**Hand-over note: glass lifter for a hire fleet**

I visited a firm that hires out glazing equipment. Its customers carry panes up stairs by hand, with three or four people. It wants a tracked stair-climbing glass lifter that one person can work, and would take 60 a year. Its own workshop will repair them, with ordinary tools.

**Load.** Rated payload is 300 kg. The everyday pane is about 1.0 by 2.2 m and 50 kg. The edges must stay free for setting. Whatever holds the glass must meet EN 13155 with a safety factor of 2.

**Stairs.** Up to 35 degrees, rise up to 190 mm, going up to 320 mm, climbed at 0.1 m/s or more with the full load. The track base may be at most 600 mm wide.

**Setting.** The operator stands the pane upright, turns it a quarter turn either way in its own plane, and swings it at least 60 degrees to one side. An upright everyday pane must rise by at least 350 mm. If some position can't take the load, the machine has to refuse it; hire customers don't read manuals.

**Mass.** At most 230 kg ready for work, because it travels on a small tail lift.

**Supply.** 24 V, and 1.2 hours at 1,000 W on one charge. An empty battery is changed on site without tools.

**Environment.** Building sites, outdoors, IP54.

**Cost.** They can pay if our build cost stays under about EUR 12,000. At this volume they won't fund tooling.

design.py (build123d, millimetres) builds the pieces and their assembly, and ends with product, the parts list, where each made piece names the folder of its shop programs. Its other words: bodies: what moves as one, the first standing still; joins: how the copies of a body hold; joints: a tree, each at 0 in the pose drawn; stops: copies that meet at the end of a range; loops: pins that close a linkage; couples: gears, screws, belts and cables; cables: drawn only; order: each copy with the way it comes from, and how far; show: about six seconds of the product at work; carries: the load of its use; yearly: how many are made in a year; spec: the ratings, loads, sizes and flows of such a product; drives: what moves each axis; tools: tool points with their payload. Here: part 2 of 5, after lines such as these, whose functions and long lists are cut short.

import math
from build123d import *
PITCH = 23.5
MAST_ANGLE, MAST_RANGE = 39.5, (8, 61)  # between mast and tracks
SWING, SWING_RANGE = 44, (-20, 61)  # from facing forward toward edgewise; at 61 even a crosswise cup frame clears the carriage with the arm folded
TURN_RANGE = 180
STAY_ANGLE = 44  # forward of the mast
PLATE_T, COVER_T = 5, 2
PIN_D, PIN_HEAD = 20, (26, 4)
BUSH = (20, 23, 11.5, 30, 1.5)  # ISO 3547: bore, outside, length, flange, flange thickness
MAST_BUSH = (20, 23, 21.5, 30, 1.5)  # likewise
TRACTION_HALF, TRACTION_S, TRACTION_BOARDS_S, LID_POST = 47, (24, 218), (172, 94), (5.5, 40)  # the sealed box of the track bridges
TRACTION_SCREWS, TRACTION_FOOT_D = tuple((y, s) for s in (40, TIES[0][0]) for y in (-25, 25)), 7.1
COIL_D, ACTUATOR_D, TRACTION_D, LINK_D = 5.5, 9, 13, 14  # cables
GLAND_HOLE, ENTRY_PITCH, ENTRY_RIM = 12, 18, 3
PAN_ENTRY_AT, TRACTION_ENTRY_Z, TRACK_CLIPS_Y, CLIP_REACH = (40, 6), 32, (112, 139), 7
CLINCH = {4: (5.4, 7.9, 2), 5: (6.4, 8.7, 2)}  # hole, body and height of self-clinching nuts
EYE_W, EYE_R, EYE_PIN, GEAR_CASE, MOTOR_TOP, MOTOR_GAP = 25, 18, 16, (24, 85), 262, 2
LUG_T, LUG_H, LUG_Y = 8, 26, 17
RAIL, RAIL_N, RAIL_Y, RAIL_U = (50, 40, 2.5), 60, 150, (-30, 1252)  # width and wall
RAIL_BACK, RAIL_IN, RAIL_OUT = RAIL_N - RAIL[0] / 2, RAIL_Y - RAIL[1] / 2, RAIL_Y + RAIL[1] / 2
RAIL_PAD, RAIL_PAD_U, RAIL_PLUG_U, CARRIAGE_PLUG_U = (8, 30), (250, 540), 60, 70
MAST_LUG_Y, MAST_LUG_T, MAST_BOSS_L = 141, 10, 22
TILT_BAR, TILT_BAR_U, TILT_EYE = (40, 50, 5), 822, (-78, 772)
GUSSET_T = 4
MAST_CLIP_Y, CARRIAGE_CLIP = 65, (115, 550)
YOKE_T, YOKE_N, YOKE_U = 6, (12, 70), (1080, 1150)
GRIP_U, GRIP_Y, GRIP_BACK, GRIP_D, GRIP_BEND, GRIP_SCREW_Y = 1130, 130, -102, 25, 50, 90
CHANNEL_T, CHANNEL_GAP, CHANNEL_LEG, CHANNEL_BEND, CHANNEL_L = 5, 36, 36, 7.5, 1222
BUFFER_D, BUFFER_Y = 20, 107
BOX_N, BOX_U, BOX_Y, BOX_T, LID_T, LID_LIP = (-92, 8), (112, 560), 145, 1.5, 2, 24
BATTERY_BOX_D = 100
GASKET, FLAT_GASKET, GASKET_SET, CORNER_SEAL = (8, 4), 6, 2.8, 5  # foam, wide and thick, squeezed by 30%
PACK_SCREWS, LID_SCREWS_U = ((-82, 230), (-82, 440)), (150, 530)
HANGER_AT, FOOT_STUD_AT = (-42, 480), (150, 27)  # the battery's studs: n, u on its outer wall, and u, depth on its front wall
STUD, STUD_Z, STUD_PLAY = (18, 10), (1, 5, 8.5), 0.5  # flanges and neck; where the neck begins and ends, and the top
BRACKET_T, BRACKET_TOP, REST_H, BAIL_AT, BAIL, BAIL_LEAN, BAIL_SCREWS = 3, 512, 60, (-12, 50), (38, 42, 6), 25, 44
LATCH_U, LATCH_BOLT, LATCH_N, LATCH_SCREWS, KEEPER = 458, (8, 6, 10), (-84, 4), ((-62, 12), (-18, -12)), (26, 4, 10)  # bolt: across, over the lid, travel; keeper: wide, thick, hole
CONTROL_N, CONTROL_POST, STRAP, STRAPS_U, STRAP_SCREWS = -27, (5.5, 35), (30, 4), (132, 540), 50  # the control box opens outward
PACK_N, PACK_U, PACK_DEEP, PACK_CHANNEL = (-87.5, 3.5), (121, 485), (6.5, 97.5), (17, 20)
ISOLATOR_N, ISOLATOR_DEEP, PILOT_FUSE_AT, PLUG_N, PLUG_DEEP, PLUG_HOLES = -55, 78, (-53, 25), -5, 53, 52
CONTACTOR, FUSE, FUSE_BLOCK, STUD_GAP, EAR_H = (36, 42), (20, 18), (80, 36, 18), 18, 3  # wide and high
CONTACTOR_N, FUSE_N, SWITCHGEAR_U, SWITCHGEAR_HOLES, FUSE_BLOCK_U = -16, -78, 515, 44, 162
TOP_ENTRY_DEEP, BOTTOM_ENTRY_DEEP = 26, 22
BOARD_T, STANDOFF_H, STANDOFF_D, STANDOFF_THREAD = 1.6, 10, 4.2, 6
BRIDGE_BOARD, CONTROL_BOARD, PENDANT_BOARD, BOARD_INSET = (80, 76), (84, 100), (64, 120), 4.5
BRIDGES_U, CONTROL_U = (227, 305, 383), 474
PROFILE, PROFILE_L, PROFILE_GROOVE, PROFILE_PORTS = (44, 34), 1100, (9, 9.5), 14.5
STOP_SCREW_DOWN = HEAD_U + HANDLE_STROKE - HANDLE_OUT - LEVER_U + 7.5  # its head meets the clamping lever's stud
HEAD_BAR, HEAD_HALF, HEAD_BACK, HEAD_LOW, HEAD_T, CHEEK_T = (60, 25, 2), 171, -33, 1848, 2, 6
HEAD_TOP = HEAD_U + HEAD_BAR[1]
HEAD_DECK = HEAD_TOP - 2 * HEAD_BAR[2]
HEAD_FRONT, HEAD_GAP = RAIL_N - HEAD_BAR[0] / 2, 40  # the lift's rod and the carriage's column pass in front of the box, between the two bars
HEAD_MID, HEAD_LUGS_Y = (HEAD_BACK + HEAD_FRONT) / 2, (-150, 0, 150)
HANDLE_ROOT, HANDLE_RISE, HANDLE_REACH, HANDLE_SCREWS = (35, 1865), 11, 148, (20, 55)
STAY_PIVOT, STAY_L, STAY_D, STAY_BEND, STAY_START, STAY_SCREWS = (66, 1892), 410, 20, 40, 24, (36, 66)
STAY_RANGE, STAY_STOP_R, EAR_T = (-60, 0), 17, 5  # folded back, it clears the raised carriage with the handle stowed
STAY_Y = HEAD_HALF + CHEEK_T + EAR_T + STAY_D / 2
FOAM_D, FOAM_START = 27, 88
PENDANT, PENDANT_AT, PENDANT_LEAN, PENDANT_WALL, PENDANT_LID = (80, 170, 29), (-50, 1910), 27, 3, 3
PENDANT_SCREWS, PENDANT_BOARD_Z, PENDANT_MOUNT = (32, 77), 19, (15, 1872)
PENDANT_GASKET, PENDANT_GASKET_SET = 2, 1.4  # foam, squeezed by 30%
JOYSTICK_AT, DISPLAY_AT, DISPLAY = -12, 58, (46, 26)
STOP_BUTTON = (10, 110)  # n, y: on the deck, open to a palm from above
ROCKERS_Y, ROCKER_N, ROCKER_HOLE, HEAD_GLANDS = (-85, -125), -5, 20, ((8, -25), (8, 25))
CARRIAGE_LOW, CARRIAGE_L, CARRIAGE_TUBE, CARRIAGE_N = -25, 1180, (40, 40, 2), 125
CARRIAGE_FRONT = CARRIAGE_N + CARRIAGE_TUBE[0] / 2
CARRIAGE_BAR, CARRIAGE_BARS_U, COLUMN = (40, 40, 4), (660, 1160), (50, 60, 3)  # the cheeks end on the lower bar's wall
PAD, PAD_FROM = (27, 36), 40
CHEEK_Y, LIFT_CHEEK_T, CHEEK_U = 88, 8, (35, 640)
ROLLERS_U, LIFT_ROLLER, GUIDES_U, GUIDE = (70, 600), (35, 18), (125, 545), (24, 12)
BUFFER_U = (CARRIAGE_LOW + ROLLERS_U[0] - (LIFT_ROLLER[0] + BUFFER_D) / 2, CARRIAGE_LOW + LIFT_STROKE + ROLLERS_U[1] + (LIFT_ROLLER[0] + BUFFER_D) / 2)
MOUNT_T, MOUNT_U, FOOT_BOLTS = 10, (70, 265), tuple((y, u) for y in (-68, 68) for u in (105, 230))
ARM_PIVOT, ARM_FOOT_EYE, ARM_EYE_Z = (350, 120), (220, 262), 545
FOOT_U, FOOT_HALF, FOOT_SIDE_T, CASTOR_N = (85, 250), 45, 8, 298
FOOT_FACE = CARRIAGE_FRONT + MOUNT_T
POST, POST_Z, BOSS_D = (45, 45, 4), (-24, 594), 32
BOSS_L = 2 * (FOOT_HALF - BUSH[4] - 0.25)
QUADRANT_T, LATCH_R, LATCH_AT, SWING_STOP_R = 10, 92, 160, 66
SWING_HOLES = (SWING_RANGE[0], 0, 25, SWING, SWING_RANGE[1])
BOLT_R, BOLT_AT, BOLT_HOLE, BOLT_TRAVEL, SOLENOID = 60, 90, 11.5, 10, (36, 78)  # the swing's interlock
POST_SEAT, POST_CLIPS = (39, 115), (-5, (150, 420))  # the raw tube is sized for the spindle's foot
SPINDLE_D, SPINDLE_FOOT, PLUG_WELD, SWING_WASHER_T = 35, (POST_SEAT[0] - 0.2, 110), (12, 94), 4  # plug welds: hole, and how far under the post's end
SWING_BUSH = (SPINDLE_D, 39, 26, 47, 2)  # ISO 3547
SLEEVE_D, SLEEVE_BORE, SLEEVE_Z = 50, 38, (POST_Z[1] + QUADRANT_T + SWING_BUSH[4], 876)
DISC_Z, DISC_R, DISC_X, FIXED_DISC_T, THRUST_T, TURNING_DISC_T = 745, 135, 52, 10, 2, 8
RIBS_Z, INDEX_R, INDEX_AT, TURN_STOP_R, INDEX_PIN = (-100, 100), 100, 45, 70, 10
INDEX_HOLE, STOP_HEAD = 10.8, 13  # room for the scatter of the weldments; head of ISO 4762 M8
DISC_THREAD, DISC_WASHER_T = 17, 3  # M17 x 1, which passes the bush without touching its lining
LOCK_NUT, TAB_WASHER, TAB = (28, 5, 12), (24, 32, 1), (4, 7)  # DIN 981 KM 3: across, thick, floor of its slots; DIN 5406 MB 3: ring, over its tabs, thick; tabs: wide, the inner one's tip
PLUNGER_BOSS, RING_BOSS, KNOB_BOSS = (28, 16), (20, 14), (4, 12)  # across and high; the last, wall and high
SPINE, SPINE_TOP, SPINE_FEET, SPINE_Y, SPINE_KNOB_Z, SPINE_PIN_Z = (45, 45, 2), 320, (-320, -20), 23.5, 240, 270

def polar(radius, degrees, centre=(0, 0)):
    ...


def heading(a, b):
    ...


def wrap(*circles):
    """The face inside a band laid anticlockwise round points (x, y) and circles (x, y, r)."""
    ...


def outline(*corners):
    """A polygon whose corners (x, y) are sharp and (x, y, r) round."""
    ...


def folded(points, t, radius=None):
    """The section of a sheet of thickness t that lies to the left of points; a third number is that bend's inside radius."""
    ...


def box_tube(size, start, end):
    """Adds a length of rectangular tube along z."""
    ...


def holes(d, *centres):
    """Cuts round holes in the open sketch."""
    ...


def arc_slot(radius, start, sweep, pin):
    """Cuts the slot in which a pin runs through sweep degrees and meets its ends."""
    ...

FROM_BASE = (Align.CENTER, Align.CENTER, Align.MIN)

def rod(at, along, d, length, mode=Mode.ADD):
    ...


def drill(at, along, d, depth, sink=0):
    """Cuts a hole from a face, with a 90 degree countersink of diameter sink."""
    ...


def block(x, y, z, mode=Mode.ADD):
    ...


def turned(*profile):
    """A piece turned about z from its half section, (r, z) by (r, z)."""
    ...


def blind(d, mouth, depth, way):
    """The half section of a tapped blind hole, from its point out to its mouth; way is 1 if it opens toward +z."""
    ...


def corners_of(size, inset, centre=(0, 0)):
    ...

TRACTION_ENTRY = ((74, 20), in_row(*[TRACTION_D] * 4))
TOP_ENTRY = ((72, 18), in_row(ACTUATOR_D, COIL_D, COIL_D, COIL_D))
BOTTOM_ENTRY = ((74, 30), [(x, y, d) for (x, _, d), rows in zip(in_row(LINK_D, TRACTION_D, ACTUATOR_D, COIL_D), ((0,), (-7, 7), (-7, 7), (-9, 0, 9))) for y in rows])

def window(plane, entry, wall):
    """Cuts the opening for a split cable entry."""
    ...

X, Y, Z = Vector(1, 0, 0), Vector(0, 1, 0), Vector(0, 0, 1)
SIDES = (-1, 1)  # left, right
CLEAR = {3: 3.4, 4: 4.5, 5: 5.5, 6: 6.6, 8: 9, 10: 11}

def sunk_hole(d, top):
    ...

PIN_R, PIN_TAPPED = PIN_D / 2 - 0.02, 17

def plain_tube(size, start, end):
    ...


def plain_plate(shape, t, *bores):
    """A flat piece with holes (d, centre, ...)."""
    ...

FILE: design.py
def make_tilt_bar():
    with BuildPart() as bar:
        box_tube(TILT_BAR, -RAIL_OUT, RAIL_OUT)
        drill((TILT_BAR[0] / 2, 0, -MAST_CLIP_Y), -X, 4, TILT_BAR[2])
    return bar.part


def make_mast_lug():
    return plain_plate(wrap((0, 0, 24), (RAIL_BACK, -26), (RAIL_BACK, 100), (RAIL_BACK - 6, 100)), MAST_LUG_T, (BOSS_D + 0.1, (0, 0)))


def make_mast_boss():
    return bush_housing(BOSS_D, MAST_BOSS_L, MAST_BUSH)


def make_gusset():
    return plain_plate(outline((78, 775), (78, 935), (RAIL_BACK - 2, 935), (-22, 805, 30), (28, 775, 40)), GUSSET_T)


def make_tilt_lug():
    back, low = RAIL_BACK - TILT_BAR[0], TILT_BAR_U - TILT_BAR[1] / 2
    shape = wrap((*TILT_EYE, EYE_R), (back + 28, low - 10), (back + 28, low), (back, low), (back, low + 40), (back - 8, low + 36))
    return plain_plate(shape, LUG_T, (EYE_PIN, TILT_EYE))


def make_mast_yoke():
    out = RAIL_OUT + YOKE_T
    with BuildPart() as yoke:
        with BuildSketch(Plane.XY.offset(YOKE_U[0])):
            add(folded([(YOKE_N[1], out), (YOKE_N[0], out), (YOKE_N[0], -out), (YOKE_N[1], -out)], YOKE_T))
        extrude(amount=YOKE_U[1] - YOKE_U[0])
        for side in SIDES:
            drill((YOKE_N[0], side * GRIP_SCREW_Y, GRIP_U), X, 6, YOKE_T)
    return yoke.part


def bent_tube(path, d, wall):
    """A tube along the corners of path in the xy plane; a third number is the bend's radius."""
    with BuildPart() as tube:
        with BuildLine() as line:
            FilletPolyline(*(p[:2] for p in path), radius=path[1][2])
        with BuildSketch(Plane(line.wire() @ 0, z_dir=line.wire() % 0)):
            Circle(d / 2)
            Circle(d / 2 - wall, mode=Mode.SUBTRACT)
        sweep()
    return tube.part


def hoop(reach, half, radius, start=0):
    return (start, -half), (reach, -half, radius), (reach, half, radius), (start, half)


GRIP_PATH = hoop(YOKE_N[0] - YOKE_T - GRIP_BACK, GRIP_Y, GRIP_BEND)
HANDLE_Y = HEAD_HALF + CHEEK_T + GRIP_D / 2
HANDLE_PATH = hoop(HANDLE_REACH, HANDLE_Y, GRIP_BEND)
STAY_PATH = hoop(STAY_L, STAY_Y, STAY_BEND, STAY_START)
GRIP_WALL, STAY_WALL = 2, 2


def make_lower_handle():
    return bent_tube(GRIP_PATH, GRIP_D, GRIP_WALL)


def make_handle_plate():
    shape = outline(*((a * (GRIP_Y + 19), b * 19, 6) for a, b in ((1, 1), (-1, 1), (-1, -1), (1, -1))))
    return plain_plate(shape, YOKE_T, (CLEAR[6], (-GRIP_SCREW_Y, 0), (GRIP_SCREW_Y, 0)), (6, (-GRIP_Y, 0), (GRIP_Y, 0)))


CHANNEL_HALF = CHANNEL_GAP / 2 + CHANNEL_T


def make_lift_channel():
    """Its web lies on y = 0, its legs point to -y."""
    with BuildPart() as channel:
        with BuildSketch():
            add(folded([(CHANNEL_HALF, -CHANNEL_LEG), (CHANNEL_HALF, 0), (-CHANNEL_HALF, 0), (-CHANNEL_HALF, -CHANNEL_LEG)], CHANNEL_T, CHANNEL_BEND))
        extrude(amount=CHANNEL_L)
        for u in BUFFER_U:
            for side in SIDES:
                drill((side * CHANNEL_HALF, BUFFER_Y - RAIL_IN, u), -side * X, CLEAR[6], CHANNEL_T)
    return channel.part


def ring(outside, bore, length, start=0):
    return turned((bore / 2, start), (outside / 2, start), (outside / 2, start + length), (bore / 2, start + length))


def make_lift_buffer():
    return ring(BUFFER_D, 6.2, CHANNEL_GAP - 1, 0.5 - CHANNEL_GAP / 2)


def knob_boss(d):
    r, spigot, high = d / 2 + KNOB_BOSS[0], d / 2 + 2, KNOB_BOSS[1]
    return turned((d / 2, -2), (spigot, -2), (spigot, 0), (r, 0), (r, high - 0.5), (r - 0.5, high), (d / 2, high))


def make_knob_boss():
    return knob_boss(8)


def make_cup_boss():
    return knob_boss(10)


def make_lever_boss():
    """A knob boss that is powder coated with the mast."""
    return make_knob_boss()


def hook_slot(at, top):
    """The slot, with a flared mouth at y = top, in whose round end a stud's neck lies."""
    r = STUD[1] / 2 + 0.2
    return wrap((at[0], at[1] + 0.2, r), (at[0] + r, top - 8), (at[0] + r + 4, top), (at[0] - r - 4, top), (at[0] - r, top - 8))


def make_box_bracket():
    """The battery hangs in its hook."""
    with BuildPart() as bracket:
        with BuildSketch():
            add(outline((RAIL_BACK, BRACKET_TOP), (-74, BRACKET_TOP, 10), (-76, 462, 18), (-48, 452, 12), (-25, 450, 18), (-22, 350, 5), (RAIL_BACK, 350)))
            add(outline((11, 368, 2), (RAIL_BACK - 5, 368, 2), (RAIL_BACK - 5, 492, 2), (11, 492, 2)), mode=Mode.SUBTRACT)
            add(hook_slot(HANGER_AT, BRACKET_TOP), mode=Mode.SUBTRACT)
        extrude(amount=BRACKET_T / 2, both=True)
    return bracket.part


def make_box_rest():
    """Its slot keeps the battery's foot to the mast, and is deeper than the stud needs."""
    face, leg, stud = BOX_N[1] + STUD_Z[0] + STUD_PLAY, 5 - BOX_Y, FOOT_STUD_AT[1] - BOX_Y
    with BuildPart() as rest:
        with BuildSketch(Plane.XY.offset(BOX_U[0])):
            add(folded([(face, stud + STUD[0]), (face, leg), (RAIL_BACK, leg)], BRACKET_T))
        extrude(amount=REST_H)
        with BuildSketch(Plane.YZ.offset(face)):
            add(hook_slot((stud, FOOT_STUD_AT[0] - 3), BOX_U[0] + REST_H))
        extrude(amount=BRACKET_T, mode=Mode.SUBTRACT)
    return rest.part


def make_hanger_stud():
    (r, neck), (low, high, top) = (d / 2 for d in STUD), STUD_Z
    return turned((CLEAR[5] / 2, 0), (r, 0), (r, low), (neck, low), (neck, high), (r, high), (r, top - 1), (r - 1, top), *sunk_hole(5, top))


def make_latch_keeper():
    """It lies on the back of the left lift channel; its hole is at the origin"""
    half, reach = KEEPER[0] / 2, LATCH_Y + RAIL_IN - CHANNEL_LEG + 14
    return plain_plate(wrap((0, 0, half - 2), (-reach, half), (-reach, -half)), KEEPER[1], (KEEPER[2], (0, 0)))


def make_box_strap():
    """Two stand out from the back of the right lift channel and carry the control box"""
    half, root = STRAP[0] / 2, RAIL_N - CHANNEL_HALF
    shape = wrap((root, -half), (root, half), (CONTROL_N - STRAP_SCREWS / 2, 0, half - 4))
    return plain_plate(shape, STRAP[1], (5, *((CONTROL_N + side * STRAP_SCREWS / 2, 0) for side in SIDES)))


# ================================================================ Battery box and control box: y is u, and the floor lies on z = 0; x is n in the battery box, and runs against n in the control box
BOX_MID = sum(BOX_N) / 2
CONTROL_STANDOFFS = [at for size, u in (*((BRIDGE_BOARD, u) for u in BRIDGES_U), (CONTROL_BOARD, CONTROL_U)) for at in corners_of(size, BOARD_INSET, (BOX_MID, u))]
CONTROL_POSTS = [at for at in CONTROL_STANDOFFS if at[1] < BRIDGES_U[0] or BRIDGES_U[2] - BRIDGE_BOARD[1] / 2 < at[1] < BRIDGES_U[2] or at[1] > CONTROL_U]
CONTROL_SCREWS = [(BOX_MID + side * STRAP_SCREWS / 2, u) for u in STRAPS_U for side in SIDES]
CONTROL_LID, CONTROL_LID_Z = (BOX_N[1] - BOX_N[0] + 5, BOX_U[1] - BOX_U[0] + 5), STANDOFF_H + BOARD_T + CONTROL_POST[1]
CONTROL_BOX_D = CONTROL_LID_Z - GASKET_SET
LID_SCREW_DEEP, LID_STAND, LID_PLAY = 11, LID_T + GASKET_SET, 0.2
LATCH_Y = BATTERY_BOX_D + LID_STAND + LATCH_BOLT[1] - BOX_Y


def tray(across, along, depth, side=1):
    """Adds a box of four folded walls that opens toward side * z."""
    (n0, n1), (u0, u1), bend = across, along, 2 * BOX_T
    with BuildSketch(Plane((0, u0 + bend + 1, 0), X, -side * Y)) as long_walls:
        add(folded([(n0, depth), (n0, 0), (n1, 0), (n1, depth)], BOX_T))
    extrude(long_walls.sketch, u1 - u0 - 2 * bend - 2, dir=Y)
    with BuildSketch(Plane((n0 + bend + 1, 0, 0), Y, side * X)) as end_walls:
        add(folded([(u0, depth), (u0, 0), (u1, 0), (u1, depth)], BOX_T))
    extrude(end_walls.sketch, n1 - n0 - 2 * bend - 2, dir=X)
    high = (side * (bend + 2), side * depth)
    for n, way in ((n0, 1), (n1, -1)):  # the walls close the corners
        block((n, n + way * BOX_T), along, high)
    for u, way in ((u0, 1), (u1, -1)):
        block((n0 + BOX_T + 0.2, n1 - BOX_T - 0.2), (u, u + way * BOX_T), high)


SWITCHGEAR_SCREWS = [(n, SWITCHGEAR_U + side * SWITCHGEAR_HOLES / 2) for n in (CONTACTOR_N, FUSE_N) for side in SIDES]
FUSE_BLOCK_SCREWS = [(BOX_MID + side * (FUSE_BLOCK[0] / 2 - BOARD_INSET), FUSE_BLOCK_U) for side in SIDES]


def make_battery_box():
    with BuildPart() as box:
        tray(BOX_N, BOX_U, BATTERY_BOX_D, -1)
        for n, way in zip(BOX_N, (X, -X)):
            for u in LID_SCREWS_U:
                drill((n, u, LID_SCREW_DEEP - BATTERY_BOX_D), way, CLINCH[4][0], BOX_T)
        for centres, d in ((SWITCHGEAR_SCREWS, STANDOFF_D), (PACK_SCREWS, CLEAR[5]), ([HANGER_AT], CLINCH[5][0])):
            for at in centres:
                drill((*at, 0), -Z, d, BOX_T)
        drill((BOX_N[1], FOOT_STUD_AT[0], -FOOT_STUD_AT[1]), -X, CLINCH[5][0], BOX_T)
        drill((ISOLATOR_N, BOX_U[1], -ISOLATOR_DEEP), -Y, 22.3, BOX_T)
        drill((PILOT_FUSE_AT[0], BOX_U[1], -PILOT_FUSE_AT[1]), -Y, 12.2, BOX_T)
        drill((PLUG_N, BOX_U[0], -PLUG_DEEP), Y, LINK_D + 1, BOX_T)
        for side in SIDES:
            drill((PLUG_N, BOX_U[0], side * PLUG_HOLES / 2 - PLUG_DEEP), Y, CLINCH[4][0], BOX_T)
            drill((BAIL_AT[0], BOX_U[1], side * BAIL_SCREWS / 2 - BAIL_AT[1]), -Y, CLINCH[4][0], BOX_T)
    return box.part


def make_control_box():
    with BuildPart() as box:
        tray(BOX_N, BOX_U, CONTROL_BOX_D)
        for centres, d in ((CONTROL_STANDOFFS + FUSE_BLOCK_SCREWS, STANDOFF_D), (CONTROL_SCREWS, CLEAR[5])):
            for at in centres:
                drill((*at, 0), Z, d, BOX_T)
        window(Plane((BOX_MID, BOX_U[0], BOTTOM_ENTRY_DEEP), X, Y), BOTTOM_ENTRY, BOX_T)
        window(Plane((BOX_MID, BOX_U[1], TOP_ENTRY_DEEP), X, -Y), TOP_ENTRY, BOX_T)
    return box.part


# The traction box lies between the track motors: x across, y is s
TRACTION_STANDOFFS = [at for s in TRACTION_BOARDS_S[::-1] for at in sorted(corners_of(BRIDGE_BOARD, BOARD_INSET, (0, s)), key=lambda at: at[1])]
TRACTION_POSTS = TRACTION_STANDOFFS[:2] + TRACTION_STANDOFFS[-2:]
TRACTION_LID_Z = STANDOFF_H + BOARD_T + LID_POST[1]
TRACTION_BOX_D = TRACTION_LID_Z - GASKET_SET
TRACTION_LID = (2 * TRACTION_HALF + 5, TRACTION_S[1] - TRACTION_S[0] + 5)


def make_traction_box():
    with BuildPart() as box:
        tray((-TRACTION_HALF, TRACTION_HALF), TRACTION_S, TRACTION_BOX_D)
        for centres, d in ((TRACTION_STANDOFFS, STANDOFF_D), (TRACTION_SCREWS, CLEAR[5])):
            for at in centres:
                drill((*at, 0), Z, d, BOX_T)
        window(Plane((0, TRACTION_S[0], TRACTION_ENTRY_Z), X, Y), TRACTION_ENTRY, BOX_T)
    return box.part


def flat_lid(size, *bores):
    return plain_plate(outline(*((a * size[0] / 2, b * size[1] / 2, 2) for a, b in ((1, 1), (-1, 1), (-1, -1), (1, -1)))), LID_T, *bores)


def make_traction_lid():
    return flat_lid(TRACTION_LID, (CLEAR[3], *((y, s - sum(TRACTION_S) / 2) for y, s in TRACTION_POSTS)))


def make_flat_gasket(size):
    """Drawn at its free thickness; its adhesive face lies on z = 0."""
    with BuildPart() as gasket:
        with BuildSketch():
            RectangleRounded(*size, 2)
            Rectangle(size[0] - 2 * FLAT_GASKET, size[1] - 2 * FLAT_GASKET, mode=Mode.SUBTRACT)
        extrude(amount=GASKET[1])
    return gasket.part


def make_lid_post(size):
    with BuildPart() as post:
        add(make_nut(3, *size))
        rod((0, 0, -STANDOFF_THREAD), Z, 3, size[1])
    return post.part


def make_battery_lid():
    """Its outer face lies on z = 0, its lips reach over the box."""
    n0, n1 = BOX_N[0] - LID_T - LID_PLAY, BOX_N[1] + LID_T + LID_PLAY
    with BuildPart() as lid:
        with BuildSketch(Plane((0, BOX_U[0] - 1, 0), X, -Y)):
            add(folded([(n0, LID_LIP), (n0, 0), (n1, 0), (n1, LID_LIP)], LID_T))
        extrude(amount=BOX_U[0] - BOX_U[1] - 2)
        for n, way in ((n0, X), (n1, -X)):
            for u in LID_SCREWS_U:
                drill((n, u, LID_STAND + LID_SCREW_DEEP), way, CLEAR[4], LID_T)
        for n, u in LATCH_SCREWS:
            drill((n, LATCH_U + u, 0), Z, CLINCH[4][0], LID_T)
    return lid.part


def make_lid_gasket():
    """Drawn at its free thickness; its adhesive face lies on z = 0."""
    size = (BOX_N[1] - BOX_N[0], BOX_U[1] - BOX_U[0])
    with BuildPart() as gasket:
        with BuildSketch():
            Rectangle(*size)
            RectangleRounded(size[0] - 2 * GASKET[0], size[1] - 2 * GASKET[0], 3, mode=Mode.SUBTRACT)
        extrude(amount=GASKET[1])
        fillet(gasket.edges().group_by(Axis.Z)[0].filter_by(Axis.Y).group_by(SortBy.LENGTH)[-1], LID_T)
    return gasket.part


def make_corner_seal(depth):
    """The bead of sealant that closes a folded corner and its relief."""
    with BuildPart() as bead:
        with BuildSketch():
            add(outline((0, 0), (CORNER_SEAL, 0), (CORNER_SEAL, CORNER_SEAL, 3), (0, CORNER_SEAL)))
        extrude(amount=(depth - BOX_T) / 2, both=True)
    return bead.part


def make_control_lid():
    return flat_lid(CONTROL_LID, (CLEAR[3], *((x - BOX_MID, u - sum(BOX_U) / 2) for x, u in CONTROL_POSTS)))


def make_battery_pack():
    """70 cells of size 21700 and 5.5 Ah, 7 in series: five layers of 14 stand along it, in a grid of 4 x 4 beside the management board"""
    with BuildPart() as pack:
        block(PACK_N, PACK_U, [-deep for deep in PACK_DEEP])
        block((PACK_N[1] - PACK_CHANNEL[0], PACK_N[1]), BOX_U, [side * PACK_CHANNEL[1] / 2 - PLUG_DEEP for side in SIDES], Mode.SUBTRACT)  # channel for the leads
        for n in (BOX_MID - 30, BOX_MID + 10):
            rod((n, BOX_U[0] + BOX_T, -PLUG_DEEP), Y, 20, 8)  # feet
        for n, u in PACK_SCREWS:
            for boss in (n, 2 * BOX_MID - n):
                rod((boss, u, -BOX_T), -Z, 10, PACK_DEEP[0])
            drill((n, u, -BOX_T), -Z, 5, PACK_DEEP[0] - BOX_T)
    return pack.part


def switchgear(width, high):
    with BuildPart() as unit:
        block((-width / 2, width / 2), (-SWITCHGEAR_HOLES / 2 - 5, SWITCHGEAR_HOLES / 2 + 5), (0, EAR_H))
        block((-width / 2, width / 2), (-16, 16), (0, high))
        for side in SIDES:
            drill((0, side * SWITCHGEAR_HOLES / 2, 0), Z, CLEAR[3], EAR_H)
            rod((0, side * STUD_GAP / 2, high), Z, 6, 8)  # terminal stud
    return unit.part


def make_contactor():
    return switchgear(*CONTACTOR)


def make_main_fuse():
    return switchgear(*FUSE)


def make_pilot_fuse():
    """Its shoulder lies on z = 0; the fuse comes out from outside."""
    return turned((0, -32), (4.5, -32), (4.5, -10), (6, -10), (6, 0), (7.5, 0), (7.5, 3), (6.5, 3), (6.5, 9, 1), (0, 9))


def make_fuse_block():
    """A bus bar for each pole, and a blade fuse for each branch."""
    w, h, high = FUSE_BLOCK
    with BuildPart() as fuses:
        Box(w, h, EAR_H, align=FROM_BASE)
        Box(w - 18, h, high - 6, align=FROM_BASE)
        with GridLocations(10, 1, 6, 1):
            Box(4, 11, high, align=FROM_BASE)
        for n, _ in FUSE_BLOCK_SCREWS:
            drill((n - BOX_MID, 0, 0), Z, CLEAR[3], EAR_H)
    return fuses.part


def make_battery_handle():
    """Its plate lies on z = 0; its bail is drawn raised"""
    reach, half, wire = BAIL
    with BuildPart() as handle:
        block((-8, 8), (-half - 5, half + 5), (0, 2))
        for side in SIDES:
            block((-6, 6), (side * (half - 5), side * (half + 5)), (0, 10))
            drill((0, side * BAIL_SCREWS / 2, 0), Z, CLEAR[4], 2)
        with BuildLine(Plane((0, 0, 5), xz(polar(1, 90 - BAIL_LEAN)), xz(polar(1, 180 - BAIL_LEAN)))) as line:
            FilletPolyline(*(corner[:2] for corner in hoop(reach, half, 10)), radius=10)
        with BuildSketch(Plane(line.wire() @ 0, z_dir=line.wire() % 0)):
            Circle(wire / 2)
        sweep()
    return handle.part


# The battery's spring bolt: its axis is z, which runs against n; x points away from the lid.
def make_battery_latch():
    (d, high, _), along = LATCH_BOLT, [-n for n in LATCH_N]
    with BuildPart() as latch:
        block((-high, 2 - high), (-17, 17), along)
        block((-high, d / 2 + 1.5), (-6, 6), along)
        drill((0, 0, along[0]), -Z, d + 0.2, along[0] - along[1])
        for n, u in LATCH_SCREWS:
            drill((-high, -u, -n), X, CLEAR[4], 2)
    return latch.part


def make_battery_bolt():
    r, tip, eye, down = LATCH_BOLT[0] / 2, CHANNEL_HALF - RAIL_N - 2, 7 - BOX_N[0], Vector(0, *polar(1, 90 - PITCH - MAST_ANGLE))
    with BuildPart() as bolt:
        add(turned((0, tip), (r - 1.5, tip), (r, tip + 1.5), (r, eye + 4, 1), (0, eye + 4)))
        with Locations(Plane(Z * eye + down * 11, z_dir=down.cross(X))):
            Torus(11, 1.4)
    return bolt.part


def make_isolator():
    """Its shoulder lies on z = 0, under the wall; the key locks in it with a quarter turn."""
    with BuildPart() as switch:
        add(turned((0, -32), (18, -32), (18, 0), (11, 0), (11, 18), (5.05, 18), (5.05, 9.1), (8.5, 9.1), (8.5, 6), (0, 6)))
        block((-1.7, 1.7), (-8, 8), (6, 18), Mode.SUBTRACT)
    return switch.part


def make_isolator_key():
    with BuildPart() as key:
        rod((0, 0, 6), Z, 10, 18)
        block((-7.5, 7.5), (-1.5, 1.5), (6, 9))
        with BuildSketch(Plane.XZ):
            add(outline((-6, 22), (6, 22), (6, 42, 3), (22, 42, 4), (22, 56, 5), (-22, 56, 5), (-22, 42, 4), (-6, 42, 3)))
        extrude(amount=4, both=True)
    return key.part


SOCKET_H, SOCKET_SEAL, SOCKET_SINK = 14, (22, 16, 1), 4.5


def make_power_socket():
    """A keyed two-pole connector; its back lies on z = 0."""
    with BuildPart() as socket_:
        with BuildSketch():
            RectangleRounded(70, 24, 4)
        extrude(amount=SOCKET_H)
        add(ring(SOCKET_SEAL[0] + 0.6, SOCKET_SEAL[1] - 0.6, 0.8 * SOCKET_SEAL[2]), mode=Mode.SUBTRACT)
        drill((0, 0, 0), Z, LINK_D + 0.2, SOCKET_H)
        block((-17, 17), (-9.5, 9.5), (5, SOCKET_H), Mode.SUBTRACT)
        for side in SIDES:
            drill((side * PLUG_HOLES / 2, 0, 0), Z, CLEAR[4], SOCKET_H)
            drill((side * PLUG_HOLES / 2, 0, SOCKET_H), -Z, 8, SOCKET_SINK)
    return socket_.part


def make_power_plug():
    with BuildPart() as plug:
        with BuildSketch(Plane.XY.offset(SOCKET_H)):
            RectangleRounded(62, 24, 4)
        extrude(amount=26)
        chamfer(plug.edges().group_by(Axis.Z)[-1], 3)
        block((-16.9, 16.9), (-9.4, 9.4), (5.5, SOCKET_H))
        drill((0, 0, 0), Z, LINK_D + 0.2, 40)
    return plug.part


def make_cable_gland(d, wall):
    """Push-in rubber gland for a cable of diameter d; its shoulder lies on z = 0."""
    r, bore = GLAND_HOLE / 2, d / 2
    return turned((bore, -wall - 3), (r - 0.5, -wall - 3), (r + 0.7, -wall), (r, -wall), (r, 0), (r + 2, 0), (r + 2, 4), (bore + 1.5, 14), (bore, 14))


def make_blanking_plug():
    """Its shoulder lies on z = 0."""
    r = GLAND_HOLE / 2
    return turned((0, -6), (r - 0.5, -6), (r + 0.7, -RAIL[2]), (r, -RAIL[2]), (r, 0), (r + 2, 0), (r + 2, 2, 1.5), (0, 2))


def make_cable_entry(entry, wall):
    """It is slit, closes round leads that have their plugs on, grips them, and snaps into its window; its shoulder lies on z = 0."""
    (w, h), ways = entry
    with BuildPart() as frame:
        with BuildSketch():
            RectangleRounded(w + 2 * ENTRY_RIM, h + 2 * ENTRY_RIM, 2 + ENTRY_RIM)
        extrude(amount=8)
        with BuildSketch():
            RectangleRounded(w, h, 2)
        extrude(amount=-wall)
        with BuildSketch(Plane.XY.offset(-wall)):
            RectangleRounded(w + 1.4, h + 1.4, 2.7)
        extrude(amount=-3)
        chamfer(frame.edges().group_by(Axis.Z)[0], 1.2)
        for x, y, d in ways:
            drill((x, y, 8), -Z, d, wall + 11)
    return frame.part


def make_cable_clip(d):
    """A P-clip on the face y = 0, its screw at the origin and its cable along z."""
    centre = (CLIP_REACH + d / 2, d / 2 + 1)
    with BuildPart() as clip:
        with BuildSketch():
            with Locations(centre):
                Circle(d / 2 + 1)
            add(outline((-5, 0), (centre[0], 0), (centre[0], 2), (-5, 2)))
            holes(d, centre)
        extrude(amount=5, both=True)
        drill((0, 0, 0), Y, CLEAR[4], 2)
    return clip.part


def board(size):
    with BuildPart() as laminate:
        with BuildSketch():
            RectangleRounded(*size, 2)
            holes(3.2, *corners_of(size, BOARD_INSET))
        extrude(amount=BOARD_T)
    return laminate.part


def make_bridge_board():
    return board(BRIDGE_BOARD)


def make_control_board():
    return board(CONTROL_BOARD)


def make_pendant_board():
    return board(PENDANT_BOARD)


# ================================================================ Upper mast, head and pendant
def profile_section():
    """The outline and the hollows of the upper mast's extrusion."""
    (x, y), (groove, floor) = (PROFILE[0] / 2, PROFILE[1] / 2), PROFILE_GROOVE
    quarter = [(x, y - 2.5), (x - 2.5, y), (groove / 2, y), (groove / 2, floor)]
    half = quarter + [(-a, b) for a, b in quarter[::-1]]
    hollows = [[(a * 7.5, b * 5.5), (a * 19.5, b * 5.5), (a * 19.5, b * 13), (a * 18, b * 14.5), (a * 7.5, b * 14.5)] for a in SIDES for b in SIDES]
    return half + [(-a, -b) for a, b in half], hollows + [[(-5, -4), (5, -4), (5, 4), (-5, 4)]]

def make_upper_mast():
    skin, hollows = profile_section()
    with BuildPart() as profile:
        with BuildSketch(Plane.XY.offset(-PROFILE_L)):
            add(outline(*skin))
            for hollow in hollows:
                add(outline(*hollow), mode=Mode.SUBTRACT)
        extrude(amount=PROFILE_L)
        for side in SIDES:
            drill((side * PROFILE_PORTS, 0, 0), -Z, 6, 22)
        drill((0, PROFILE_GROOVE[1], -STOP_SCREW_DOWN), -Y, 4, PROFILE_GROOVE[1] - 4)
    return profile.part


HEAD_SCREWS = [(side * PROFILE_PORTS, y * RAIL_Y) for y in SIDES for side in SIDES]


def make_head_bar():
    """One stands on each profile of the upper mast."""
    with BuildPart() as bar:
        box_tube(HEAD_BAR, HEAD_GAP, HEAD_HALF)
        for x, z in HEAD_SCREWS[2:]:
            drill((x, HEAD_BAR[1] / 2, z), -Y, 11, HEAD_BAR[2])
            drill((x, -HEAD_BAR[1] / 2, z), Y, CLEAR[6], HEAD_BAR[2])
    return bar.part


def make_head_box():
    """Closed toward the sky; its lid lies underneath."""
    with BuildPart() as box:
        with BuildSketch():
            add(folded([(HEAD_FRONT, HEAD_LOW), (HEAD_FRONT, HEAD_DECK), (HEAD_BACK, HEAD_DECK), (HEAD_BACK, HEAD_LOW)], HEAD_T))
        extrude(amount=HEAD_HALF, both=True)
        drill((STOP_BUTTON[0], HEAD_DECK, -STOP_BUTTON[1]), -Y, 22.3, HEAD_T)  # IEC 60947-5-1
        for side in SIDES:
            drill((HEAD_BACK, PENDANT_MOUNT[1], side * PENDANT_MOUNT[0]), X, CLEAR[4], HEAD_T)
            drill((HEAD_FRONT, PENDANT_MOUNT[1], side * PENDANT_MOUNT[0]), -X, GLAND_HOLE, HEAD_T)  # for the driver
        for y in ROCKERS_Y:
            drill((ROCKER_N, HEAD_DECK, -y), -Y, ROCKER_HOLE, HEAD_T)
    return box.part


def make_head_lug():
    """It ties the head box's walls, takes a screw of the lid, and sets the gasket's squeeze"""
    half = (HEAD_FRONT - HEAD_BACK) / 2 - HEAD_T
    with BuildPart() as lug:
        with BuildSketch():
            add(outline((-7, -GASKET_SET), (7, -GASKET_SET), (7, 2), (half, 2), (half, 12), (-half, 12), (-half, 2), (-7, 2)))
        extrude(amount=LUG_T / 2, both=True)
        drill((0, -GASKET_SET, 0), Y, 4, 12 + GASKET_SET)
    return lug.part


HEAD_LID = (HEAD_FRONT - HEAD_BACK + 4, 2 * (HEAD_HALF + CHEEK_T))


def make_head_lid():
    return flat_lid(HEAD_LID, (CLEAR[4], *((0, y) for y in HEAD_LUGS_Y)), (GLAND_HOLE, *((n - HEAD_MID, y) for n, y in HEAD_GLANDS)))


def make_head_cheek():
    front = HEAD_FRONT + HEAD_BAR[0] + 2
    shape = outline((HEAD_BACK - 2, HEAD_LOW, 2), (front, HEAD_LOW, 4), (front, HEAD_TOP + 1, 6), (HEAD_BACK - 2, HEAD_TOP + 1, 6))
    return plain_plate(shape, CHEEK_T, (6, *(polar(a, 180 - HANDLE_RISE, HANDLE_ROOT) for a in HANDLE_SCREWS)), (8, STAY_PIVOT), (6, polar(STAY_STOP_R, 270, STAY_PIVOT)))


def make_handle():
    with BuildPart() as handle:
        add(bent_tube(HANDLE_PATH, GRIP_D, GRIP_WALL))
        for x in HANDLE_SCREWS:
            for side in SIDES:
                drill((x, side * (HANDLE_Y + GRIP_D), 0), -side * Y, CLEAR[6], 2 * GRIP_D)
    return handle.part


def make_round_plug(d, wall, deep):
    r = d / 2 - wall + 0.02
    return turned((0, 0), (r - 1.5, 0), (r - 1.5, -deep), (r - 0.6, -deep), (r, 1.5 - deep), (r, 0), (d / 2, 0), (d / 2, 2.5, 2), (0, 2.5))


def make_stay_ear():
    """x runs along the stay."""
    with BuildPart() as ear:
        with BuildSketch():
            add(wrap((0, 0, STAY_STOP_R + 10), (STAY_SCREWS[1], 0, STAY_D / 2)))
            holes(8.2, (0, 0))
            holes(5, *((x, 0) for x in STAY_SCREWS))
            arc_slot(STAY_STOP_R, 180 + STAY_ANGLE + STAY_RANGE[0], -STAY_RANGE[0], 10)
        extrude(amount=EAR_T / 2, both=True)
    return ear.part


STAY_UP = Vector(math.cos(math.radians(STAY_ANGLE)), 0, math.sin(math.radians(STAY_ANGLE)))  # the mast's direction, in the stay's coordinates


def make_stay():
    with BuildPart() as stay:
        add(bent_tube(STAY_PATH, STAY_D, STAY_WALL))
        for x in STAY_SCREWS:
            for side in SIDES:
                drill((x, side * (STAY_Y + STAY_D), 0), -side * Y, CLEAR[5], 2 * STAY_D)
        drill(X * STAY_L + STAY_UP * STAY_D, -STAY_UP, CLEAR[6], 2 * STAY_D)
    return stay.part


def make_stay_sleeve():
    return bent_tube(((FOAM_START, -STAY_Y), STAY_PATH[1], (STAY_L, -32)), FOAM_D, (FOAM_D - STAY_D) / 2)


def make_stay_plate():
    return plain_plate(outline((-38, -30, 6), (58, -30, 6), (58, 30, 6), (-38, 30, 6)), COVER_T, (CLEAR[6], (0, 0)))


def make_stay_knob():
    return turned((0, -30), (3, -30), (3, 0), (9, 0), (9, 8), (13, 11), (13, 27, 5), (0, 27))


# The pendant: its face lies on z = 0, y runs up it.
def make_pendant_case():
    (w, h, deep), wall = PENDANT, PENDANT_WALL
    with BuildPart() as case:
        with BuildSketch():
            RectangleRounded(w, h, 8)
        extrude(amount=deep)
        with BuildSketch(Plane.XY.offset(wall)):
            RectangleRounded(w - 2 * wall, h - 2 * wall, 5)
            holes(12, *corners_of([2 * a for a in PENDANT_SCREWS], 0))
        extrude(amount=deep, mode=Mode.SUBTRACT)
        with BuildSketch(Plane.XY.offset(deep - PENDANT_GASKET_SET)):  # the back seats on the four bosses
            Rectangle(w, h)
            holes(8, *corners_of([2 * a for a in PENDANT_SCREWS], 0))
        extrude(amount=PENDANT_GASKET_SET, mode=Mode.SUBTRACT)
        for at in corners_of([2 * a for a in PENDANT_SCREWS], 0):
            drill((*at, deep), -Z, 2.3, 11)
        for at in corners_of(PENDANT_BOARD, BOARD_INSET):
            rod((*at, wall), Z, 7, PENDANT_BOARD_Z - wall)
            drill((*at, PENDANT_BOARD_Z), -Z, 2.3, 11)
        drill((0, JOYSTICK_AT, 0), Z, 22, wall)
        drill((0, -h / 2, 12), Y, 12, wall)
        block((-DISPLAY[0] / 2 + 3, DISPLAY[0] / 2 - 3), (DISPLAY_AT - DISPLAY[1] / 2 + 3, DISPLAY_AT + DISPLAY[1] / 2 - 3), (0, wall), Mode.SUBTRACT)
        block((-7, 7), (8, 11), (0, wall), Mode.SUBTRACT)  # for the keypad's tail
    return case.part


def make_pendant_gasket():
    with BuildPart() as gasket:
        with BuildSketch():
            RectangleRounded(*PENDANT[:2], 8)
            RectangleRounded(PENDANT[0] - 2 * PENDANT_WALL, PENDANT[1] - 2 * PENDANT_WALL, 5, mode=Mode.SUBTRACT)
        extrude(amount=PENDANT_GASKET)
    return gasket.part


def on_pendant(n, u):
    """(y, z) in the pendant's coordinates of a point of the mast."""
    far, way = math.dist((n, u), PENDANT_AT), heading(PENDANT_AT, (n, u)) + PENDANT_LEAN
    z, y = polar(far, way)
    return y, z + (PENDANT[2] + PENDANT_LID) / 2


def make_pendant_back():
    (w, h, deep), top = PENDANT, PENDANT[2] + PENDANT_LID
    upper, lower = on_pendant(HEAD_BACK, 1896), on_pendant(HEAD_BACK, HEAD_LOW + 6)
    with BuildPart() as back:
        with BuildSketch(Plane.XY.offset(deep)):
            RectangleRounded(w, h, 8)
            holes(3.2, *corners_of([2 * a for a in PENDANT_SCREWS], 0))
        extrude(amount=PENDANT_LID)
        with BuildSketch(Plane.YZ):  # the wedge by which it stands on the head
            add(outline((upper[0], top), upper, lower, (lower[0] - 10, top)))
        extrude(amount=PENDANT_MOUNT[0] + 9, both=True)
        for side in SIDES:
            drill((side * PENDANT_MOUNT[0], *on_pendant(HEAD_BACK, PENDANT_MOUNT[1])), (0, *polar(1, 270 - PENDANT_LEAN)), 5, 10)
    return back.part


def make_joystick():
    """Its flange lies on z = 0."""
    return turned((0, -14), (11, -14), (11, 0), (14, 0), (13, 3), (6, 7), (4, 9), (8, 11), (8, 14, 2), (0, 14))


def make_display():
    with BuildPart() as display:
        Box(*DISPLAY, 5, align=FROM_BASE)
    return display.part


def make_keypad():
    with BuildPart() as keypad:
        with BuildSketch():
            RectangleRounded(60, 34, 3)
        extrude(amount=1)
        with GridLocations(19, 16, 3, 2):
            Cylinder(5.5, 2.5, align=FROM_BASE)
    return keypad.part


def make_pendant_plug():
    """An angled M12 connector; its shoulder lies on z = 0."""
    with BuildPart() as plug:
        add(turned((0, -6), (6, -6), (6, 0), (8, 0), (8, 4), (5, 4), (5, 20), (7, 20), (7, 35), (0, 35)))
        rod((0, 0, 28), X, 10, 18)
    return plug.part


def make_stop_contact():
    """The panel's face lies on z = 0."""
    with BuildPart() as body:
        rod((0, 0, -HEAD_T), -Z, 28, 12)
        block((-14, 14), (-14, 14), (-44, -14))
        drill((0, 0, -HEAD_T), -Z, 22, 12)
    return body.part


def make_stop_button():
    return turned((0, -12), (11, -12), (11, 0), (14.5, 0), (14.5, 4), (9, 4), (9, 10), (20, 11), (20, 17, 3), (12, 19.5), (0, 20))


def make_rocker_switch():
    with BuildPart() as switch:
        add(turned((0, -20), (9.5, -20), (10.5, -HEAD_T), (10, -HEAD_T), (10, 0), (11.5, 0), (11.5, 2), (0, 2)))
        with BuildSketch(Plane.XZ):
            add(outline((-8, 2), (8, 2), (8, 7), (0, 4), (-8, 3)))
        extrude(amount=6, both=True)
    return switch.part


def make_clamping_lever():
    """Its stud's tip lies at the origin."""
    with BuildPart() as lever:
        add(turned((0, 0), (4, 0), (4, 25), (7, 25), (7, 32), (9.5, 32), (9, 54, 3), (0, 54)))
        with BuildSketch(Plane.XZ):
            add(outline((0, 40), (60, 54, 3), (63, 63, 3), (0, 52)))
        extrude(amount=6, both=True)
    return lever.part


# ================================================================ Carriage
def make_carriage_rail():
    """Drawn with its outer face toward +y."""
    with BuildPart() as rail:
        box_tube(CARRIAGE_TUBE, 0, CARRIAGE_L)
        drill((0, CARRIAGE_TUBE[1] / 2, CARRIAGE_PLUG_U), -Y, GLAND_HOLE, CARRIAGE_TUBE[2])
    return rail.part


def make_carriage_bar():
    return plain_tube(CARRIAGE_BAR, -RAIL_IN, RAIL_IN)


def make_carriage_column():
    return plain_tube(COLUMN, CARRIAGE_BARS_U[0] + CARRIAGE_BAR[0] / 2, CARRIAGE_BARS_U[1] - CARRIAGE_BAR[0] / 2)


def make_carriage_cheek():
    front, (low, high), back = CARRIAGE_FRONT - MOUNT_T, CHEEK_U, RAIL_N - 20
    shape = outline((front, low, 4), (front, high), (back, high, 20), (back, GUIDES_U[1] - 25, 15), (88, GUIDES_U[1] - 85, 40), (88, GUIDES_U[0] + 85, 40), (back, GUIDES_U[0] + 25, 15), (back, low, 20))
    return plain_plate(shape, LIFT_CHEEK_T, (16, *((RAIL_N, u) for u in ROLLERS_U)), (GUIDE[1], *((RAIL_N, u) for u in GUIDES_U)), (4, CARRIAGE_CLIP))


def make_carriage_plate():
    shape = outline((-RAIL_IN, MOUNT_U[0]), (RAIL_IN, MOUNT_U[0]), (RAIL_IN, MOUNT_U[1]), (-RAIL_IN, MOUNT_U[1]))
    return plain_plate(shape, MOUNT_T, (10, *FOOT_BOLTS))


def pad_section(size, bevel):
    deep, half = size[0], size[1] / 2
    return (0, -half), (deep - bevel, -half), (deep, bevel - half), (deep, half - bevel), (deep - bevel, half), (0, half)


PAD_SECTION, RAIL_PAD_SECTION = pad_section(PAD, 5), pad_section(RAIL_PAD, 2)


def pad(section, length):
    with BuildPart() as strip:
        with BuildSketch():
            add(outline(*section))
        extrude(amount=length)
    return strip.part


def make_carriage_pad():
    return pad(PAD_SECTION, CARRIAGE_L - PAD_FROM)


def make_rail_pad():
    return pad(RAIL_PAD_SECTION, RAIL_PAD_U[1] - RAIL_PAD_U[0])


def make_tube_plug():
    inside, wall = CARRIAGE_TUBE[0] - 2 * CARRIAGE_TUBE[2], CARRIAGE_TUBE[2]
    with BuildPart() as plug:
        with BuildSketch():
            RectangleRounded(*CARRIAGE_TUBE[:2], 2 * wall)
        extrude(amount=3)
        with BuildSketch():
            RectangleRounded(inside, inside, wall)
            RectangleRounded(inside - 4, inside - 4, 1, mode=Mode.SUBTRACT)
        extrude(amount=-12)
    return plug.part


CHEEK_OUT = CHEEK_Y + LIFT_CHEEK_T / 2
ROLLER_STAND, ROLLER_FACE, ROLLER_B, ROLLER_STUD_L = 7, 27.6, 19.5, 32.5  # ISO 7063 track roller KR 35 on a spacer


def make_roller_spacer():
    return ring(ROLLER_FACE, 16.5, ROLLER_STAND)


def make_lift_roller_stud():
    r, low, top = ROLLER_FACE / 2, ROLLER_STAND - ROLLER_STUD_L, ROLLER_STAND + ROLLER_B
    with BuildPart() as stud:
        add(turned((0, low), (7, low), (8, low + 1), (8, ROLLER_STAND), (r, ROLLER_STAND), (r, ROLLER_STAND + 0.7), (11, ROLLER_STAND + 0.7), (11, top - 2.1), (r, top - 2.1), (r, top), (0, top)))
        socket(top, 8, 6)
    return stud.part


def make_lift_roller():
    r, low, recess = LIFT_ROLLER[0] / 2, ROLLER_STAND + 0.8, ROLLER_FACE / 2 + 0.1
    top = low + LIFT_ROLLER[1]
    return turned((11.03, low), (r - 1, low), (r, low + 1), (r, top - 1), (r - 1, top), (recess, top), (recess, top - 1.5), (11.03, top - 1.5))


def make_guide_pad():
    r, spigot, top = GUIDE[0] / 2, GUIDE[1] / 2 + 0.03, RAIL_IN - CHANNEL_T - CHEEK_OUT - 0.7
    return turned((0, -LIFT_CHEEK_T), (spigot - 0.7, -LIFT_CHEEK_T), (spigot, 1.2 - LIFT_CHEEK_T), (spigot, 0), (r, 0), (r, top - 1.5), (r - 1.5, top), (0, top))


# ================================================================ Arm foot and post
def make_foot_plate():
    shape = outline((-84, FOOT_U[0], 8), (84, FOOT_U[0], 8), (84, FOOT_U[1], 8), (-84, FOOT_U[1], 8))
    return plain_plate(shape, MOUNT_T, (CLEAR[10], *FOOT_BOLTS))


def make_foot_side():
    shape = wrap((FOOT_FACE, FOOT_U[0]), (*ARM_PIVOT, ARM_PIVOT[1] - FOOT_U[0]), (270, 190, -20), (238, FOOT_U[1] - 14, 10), (FOOT_FACE, FOOT_U[1]))
    return plain_plate(shape, FOOT_SIDE_T, (PIN_D, ARM_PIVOT))


def foot_web(reach, *bores):
    return plain_plate(outline((FOOT_FACE, -FOOT_HALF), (reach, -FOOT_HALF), (reach, FOOT_HALF), (FOOT_FACE, FOOT_HALF)), MOUNT_T, *bores)


def make_foot_bridge():
    return foot_web(247)


def make_foot_floor():
    return foot_web(CASTOR_N + 16, (10, (CASTOR_N, 0)))


CASTOR_AXLE, CASTOR_R = (-46, -60), 32


def make_castor_fork():
    with BuildPart() as fork:
        add(turned((0, 10), (5, 10), (5, 0), (12, 0), (12, -5), (23, -6), (23, -20), (0, -20)))
        with BuildSketch(Plane.XZ):
            add(wrap((20, -18), (-24, -18), (*CASTOR_AXLE, 10), (14, -42)))
        extrude(amount=15, both=True)
        block((-70, 30), (-12.5, 12.5), (-80, -20), Mode.SUBTRACT)
        rod((CASTOR_AXLE[0], -18, CASTOR_AXLE[1]), Y, 8, 36)
    return fork.part


def make_castor_wheel():
    return turned((4.05, -12), (CASTOR_R, -12, 5), (CASTOR_R, 12, 5), (4.05, 12))


def make_arm_post():
    with BuildPart() as post:
        box_tube(POST, *POST_Z)
        drill((0, -POST[1], 0), Y, BOSS_D, 2 * POST[1])
        for along in (X, Y):
            drill(Z * (POST_Z[1] - PLUG_WELD[1]) - along * POST[0], along, PLUG_WELD[0], 2 * POST[0])
        drill((0, 0, POST_Z[1]), -Z, *POST_SEAT)
        with Locations(Plane((0, 0, POST_Z[1] - POST_SEAT[1]), z_dir=-Z)):  # the drill's point
            Cone(POST_SEAT[0] / 2, 0, 0.3 * POST_SEAT[0], align=FROM_BASE, mode=Mode.SUBTRACT)
        for z in POST_CLIPS[1]:
            drill((POST_CLIPS[0], POST[1] / 2, z), -Y, 4, POST[2])
    return post.part


def seat_depth(bush):
    return bush[2] - bush[4] + 1


def bush_housing(d, length, bush, relief=None):
    """A tube with a seat for a flanged bush at each end, sized after welding."""
    r, end, seat, deep = d / 2, length / 2, bush[1] / 2, seat_depth(bush)
    half = [(r, end - 0.5), (r - 0.5, end), (seat + 0.5, end), (seat, end - 0.5), *([(seat, end - deep), (relief / 2, end - deep)] if relief else [])]
    return turned(*half, *((x, -z) for x, z in half[::-1]))


def make_post_boss():
    return bush_housing(BOSS_D, BOSS_L, BUSH)


def make_swing_quadrant():
    last, first = (LATCH_AT + SWING - a for a in SWING_RANGE)
    with BuildPart() as quadrant:
        with BuildSketch():
            add(wrap((0, 0, 33), (*polar(BOLT_R, BOLT_AT), 18), (*polar(LATCH_R, first), 16), (*polar(LATCH_R + 4, (first + last) / 2), 16), (*polar(LATCH_R, last), 16)))
            holes(SPINDLE_D + 0.2, (0, 0))
            holes(16, polar(BOLT_R, BOLT_AT))
            holes(INDEX_HOLE, *(polar(LATCH_R, a) for a in (LATCH_AT + SWING - swing for swing in SWING_HOLES)))
            arc_slot(SWING_STOP_R, first, last - first, STOP_HEAD)
        extrude(amount=QUADRANT_T)
    return quadrant.part


SPINDLE_TOP = SLEEVE_Z[1] + SWING_BUSH[4] + 0.7


def make_swing_spindle():
    """The quadrant sits on its shoulder, is welded to it, and is then welded on the post; four plug welds through the post hold its foot."""
    r, foot, low = SPINDLE_D / 2 - 0.025, SPINDLE_FOOT[0] / 2, POST_Z[1] - SPINDLE_FOOT[1]
    return turned((0, low), (foot - 1, low), (foot, low + 1), (foot, POST_Z[1]), (r, POST_Z[1]), (r, SPINDLE_TOP - 1), (r - 1, SPINDLE_TOP), *blind(10, SPINDLE_TOP, 22, 1)[::-1])


def make_swing_washer():
    return plain_plate(Face(Wire.make_circle(SWING_BUSH[3] / 2)), SWING_WASHER_T, (CLEAR[10], (0, 0)))


def make_post_grip():
    return turned((0, -20), (5, -20), (5, 0), (11, 0), (11, 8), (14, 14), (14, 92, 5), (0, 92))


# ================================================================ Swing head and discs
def make_swing_sleeve():
    return bush_housing(SLEEVE_D, SLEEVE_Z[1] - SLEEVE_Z[0], SWING_BUSH, SLEEVE_BORE)


def make_latch_arm():
    """Its sector has a hole for the interlock's bolt at each of the hand plunger's stations."""
    stations = [BOLT_AT - LATCH_AT - SWING + swing for swing in SWING_HOLES]
    first, last = stations[0], stations[-1]
    shape = wrap((0, 0, 34), (*polar(BOLT_R, first), 14), (*polar(BOLT_R - 40, (first + last) / 2), 56), (*polar(BOLT_R, last), 14), (LATCH_R, 0, 18))
    return plain_plate(shape, QUADRANT_T, (SLEEVE_D + 0.1, (0, 0)), (17, (LATCH_R, 0)), (8, (SWING_STOP_R, 0)), (BOLT_HOLE, *(polar(BOLT_R, a) for a in stations)))


def make_plunger_boss():
    r, high = PLUNGER_BOSS[0] / 2, PLUNGER_BOSS[1]
    return turned((8, 0), (r, 0), (r, high - 1), (r - 1, high), (8, high))


def make_disc_rib():
    with BuildPart() as rib:
        with BuildSketch():
            add(outline((4, -31), (DISC_X, -48), (DISC_X, 48), (4, 31)))
            holes(SLEEVE_D, (0, 0))
        extrude(amount=LUG_T / 2, both=True)
    return rib.part


INDEX_HOLES = [polar(INDEX_R, INDEX_AT + a) for a in (-TURN_RANGE / 2, 0, TURN_RANGE / 2)]
TURN_STOP = polar(TURN_STOP_R, 270)


def make_fixed_disc():
    with BuildPart() as disc:
        with BuildSketch():
            Circle(DISC_R)
            holes(BUSH[1], (0, 0))
            holes(17, INDEX_HOLES[1])
            arc_slot(TURN_STOP_R, 270 - TURN_RANGE / 2, TURN_RANGE, STOP_HEAD)
        extrude(amount=FIXED_DISC_T)
    return disc.part


def make_thrust_disc():
    return plain_plate(Face(Wire.make_circle(DISC_R - 2)), THRUST_T, (26.4, (0, 0)), (INDEX_PIN + 2, *INDEX_HOLES), (STOP_HEAD + 0.4, TURN_STOP))


def make_turning_disc():
    return plain_plate(Face(Wire.make_circle(DISC_R)), TURNING_DISC_T, (26.1, (0, 0)), (INDEX_HOLE, *INDEX_HOLES), (8, TURN_STOP))


DISC_JOURNAL = THRUST_T + BUSH[2] + 0.1  # the nut sets this end play, whatever the plates measure
DISC_NUT_Z = DISC_JOURNAL + DISC_WASHER_T + TAB_WASHER[2]
DISC_SPINDLE_L = DISC_NUT_Z + LOCK_NUT[1] + 2
KEYWAY = (TAB[0] + 0.2, TAB[1] - 0.3, DISC_JOURNAL - 1)  # wide, its floor from the axis, the centre of its round end


def spindle_blank():
    r, step, end = DISC_THREAD / 2, DISC_JOURNAL - 1.5, DISC_SPINDLE_L
    return turned((0, -TURNING_DISC_T), (13, -TURNING_DISC_T), (13, 1.5), (PIN_R, 1.5), (PIN_R, step - 0.5), (PIN_R - 0.5, step), (r, step), (r, end - 0.8), (r - 0.8, end), (0, end))


def make_disc_spindle():
    """z runs back from the turning disc's rear face; its thread has a keyway for both washers."""
    with BuildPart() as spindle:
        add(spindle_blank())
        with BuildSketch(Plane((0, -KEYWAY[1], 0), Z, -Y)):
            SlotCenterPoint((DISC_SPINDLE_L, 0), (KEYWAY[2], 0), KEYWAY[0])
        extrude(amount=PIN_R, mode=Mode.SUBTRACT)
    return spindle.part


def tabbed_bore():
    """A washer's bore, whose tab lies in the disc spindle's keyway."""
    half, rim = TAB[0] / 2, DISC_THREAD / 2 + 0.1
    return Face(Wire.make_circle(rim)) - outline((-half, -rim), (half, -rim), (half, -TAB[1]), (-half, -TAB[1]))


def make_disc_washer():
    """It runs on the bush's flange; its tab keeps that drag off the nut."""
    with BuildPart() as washer:
        with BuildSketch():
            Circle(BUSH[3] / 2 + 1)
            add(tabbed_bore(), mode=Mode.SUBTRACT)
        extrude(amount=DISC_WASHER_T)
    return washer.part


def make_tab_washer():
    """One tab is drawn bent into a slot of the nut, the others flat"""
    (body, over, t), half, bent = TAB_WASHER, TAB[0] / 2 - 0.1, LOCK_NUT[2] + 0.1
    with BuildPart() as washer:
        with BuildSketch():
            Circle(body / 2)
            with PolarLocations(0, 10, 90 + 360 / 11, 360 * 10 / 11):
                Rectangle(over / 2, 2 * half, align=(Align.MIN, Align.CENTER))
            Rectangle(2 * half, bent + t, align=(Align.CENTER, Align.MIN))
            add(tabbed_bore(), mode=Mode.SUBTRACT)
        extrude(amount=t)
        block((-half, half), (bent, bent + t), (0, 5))
    return washer.part


def make_disc_nut():
    across, thick, floor = LOCK_NUT
    with BuildPart() as nut:
        with BuildSketch():
            Circle(across / 2)
            holes(DISC_THREAD, (0, 0))
            with PolarLocations(floor, 4):
                Rectangle(across, TAB[0], align=(Align.MIN, Align.CENTER), mode=Mode.SUBTRACT)
        extrude(amount=thick)
    return nut.part


# Index plungers: the hexagon's underside lies on z = 0.
def plunger_body(d, thread_length, pin, across):
    with BuildPart() as body:
        with BuildSketch():
            RegularPolygon(across / 2, 6, major_radius=False)
        extrude(amount=d / 2)
        rod((0, 0, 0), -Z, d, thread_length)
        drill((0, 0, d / 2), -Z, pin + 0.06, thread_length + d)
    return body.part


PLUNGER_THREAD, PLUNGER_TRAVEL, RING_THREAD = PLUNGER_BOSS[1] + FIXED_DISC_T, 8, RING_BOSS[1] + SPINE[2]


def make_plunger_body():
    return plunger_body(16, PLUNGER_THREAD, INDEX_PIN, 19)


def plunger_pin(pin, thread_length, top):
    rod((0, 0, top), -Z, pin, top + thread_length + PLUNGER_TRAVEL)


def make_turn_plunger():
    with BuildPart() as plunger:
        add(turned((0, 8), (10, 8), (8, 24), (15.5, 30), (15.5, 37, 3), (0, 37)))
        plunger_pin(INDEX_PIN, PLUNGER_THREAD, 8)
    return plunger.part


def make_swing_plunger():
    with BuildPart() as plunger:
        with BuildSketch(Plane.XZ):
            add(outline((-9, 8), (10, 8), (12, 32, 12), (21, 46, 4), (19, 57, 4), (-2, 48, 14), (-13, 32, 14)))
        extrude(amount=8, both=True)
        plunger_pin(INDEX_PIN, PLUNGER_THREAD, 8)
    return plunger.part
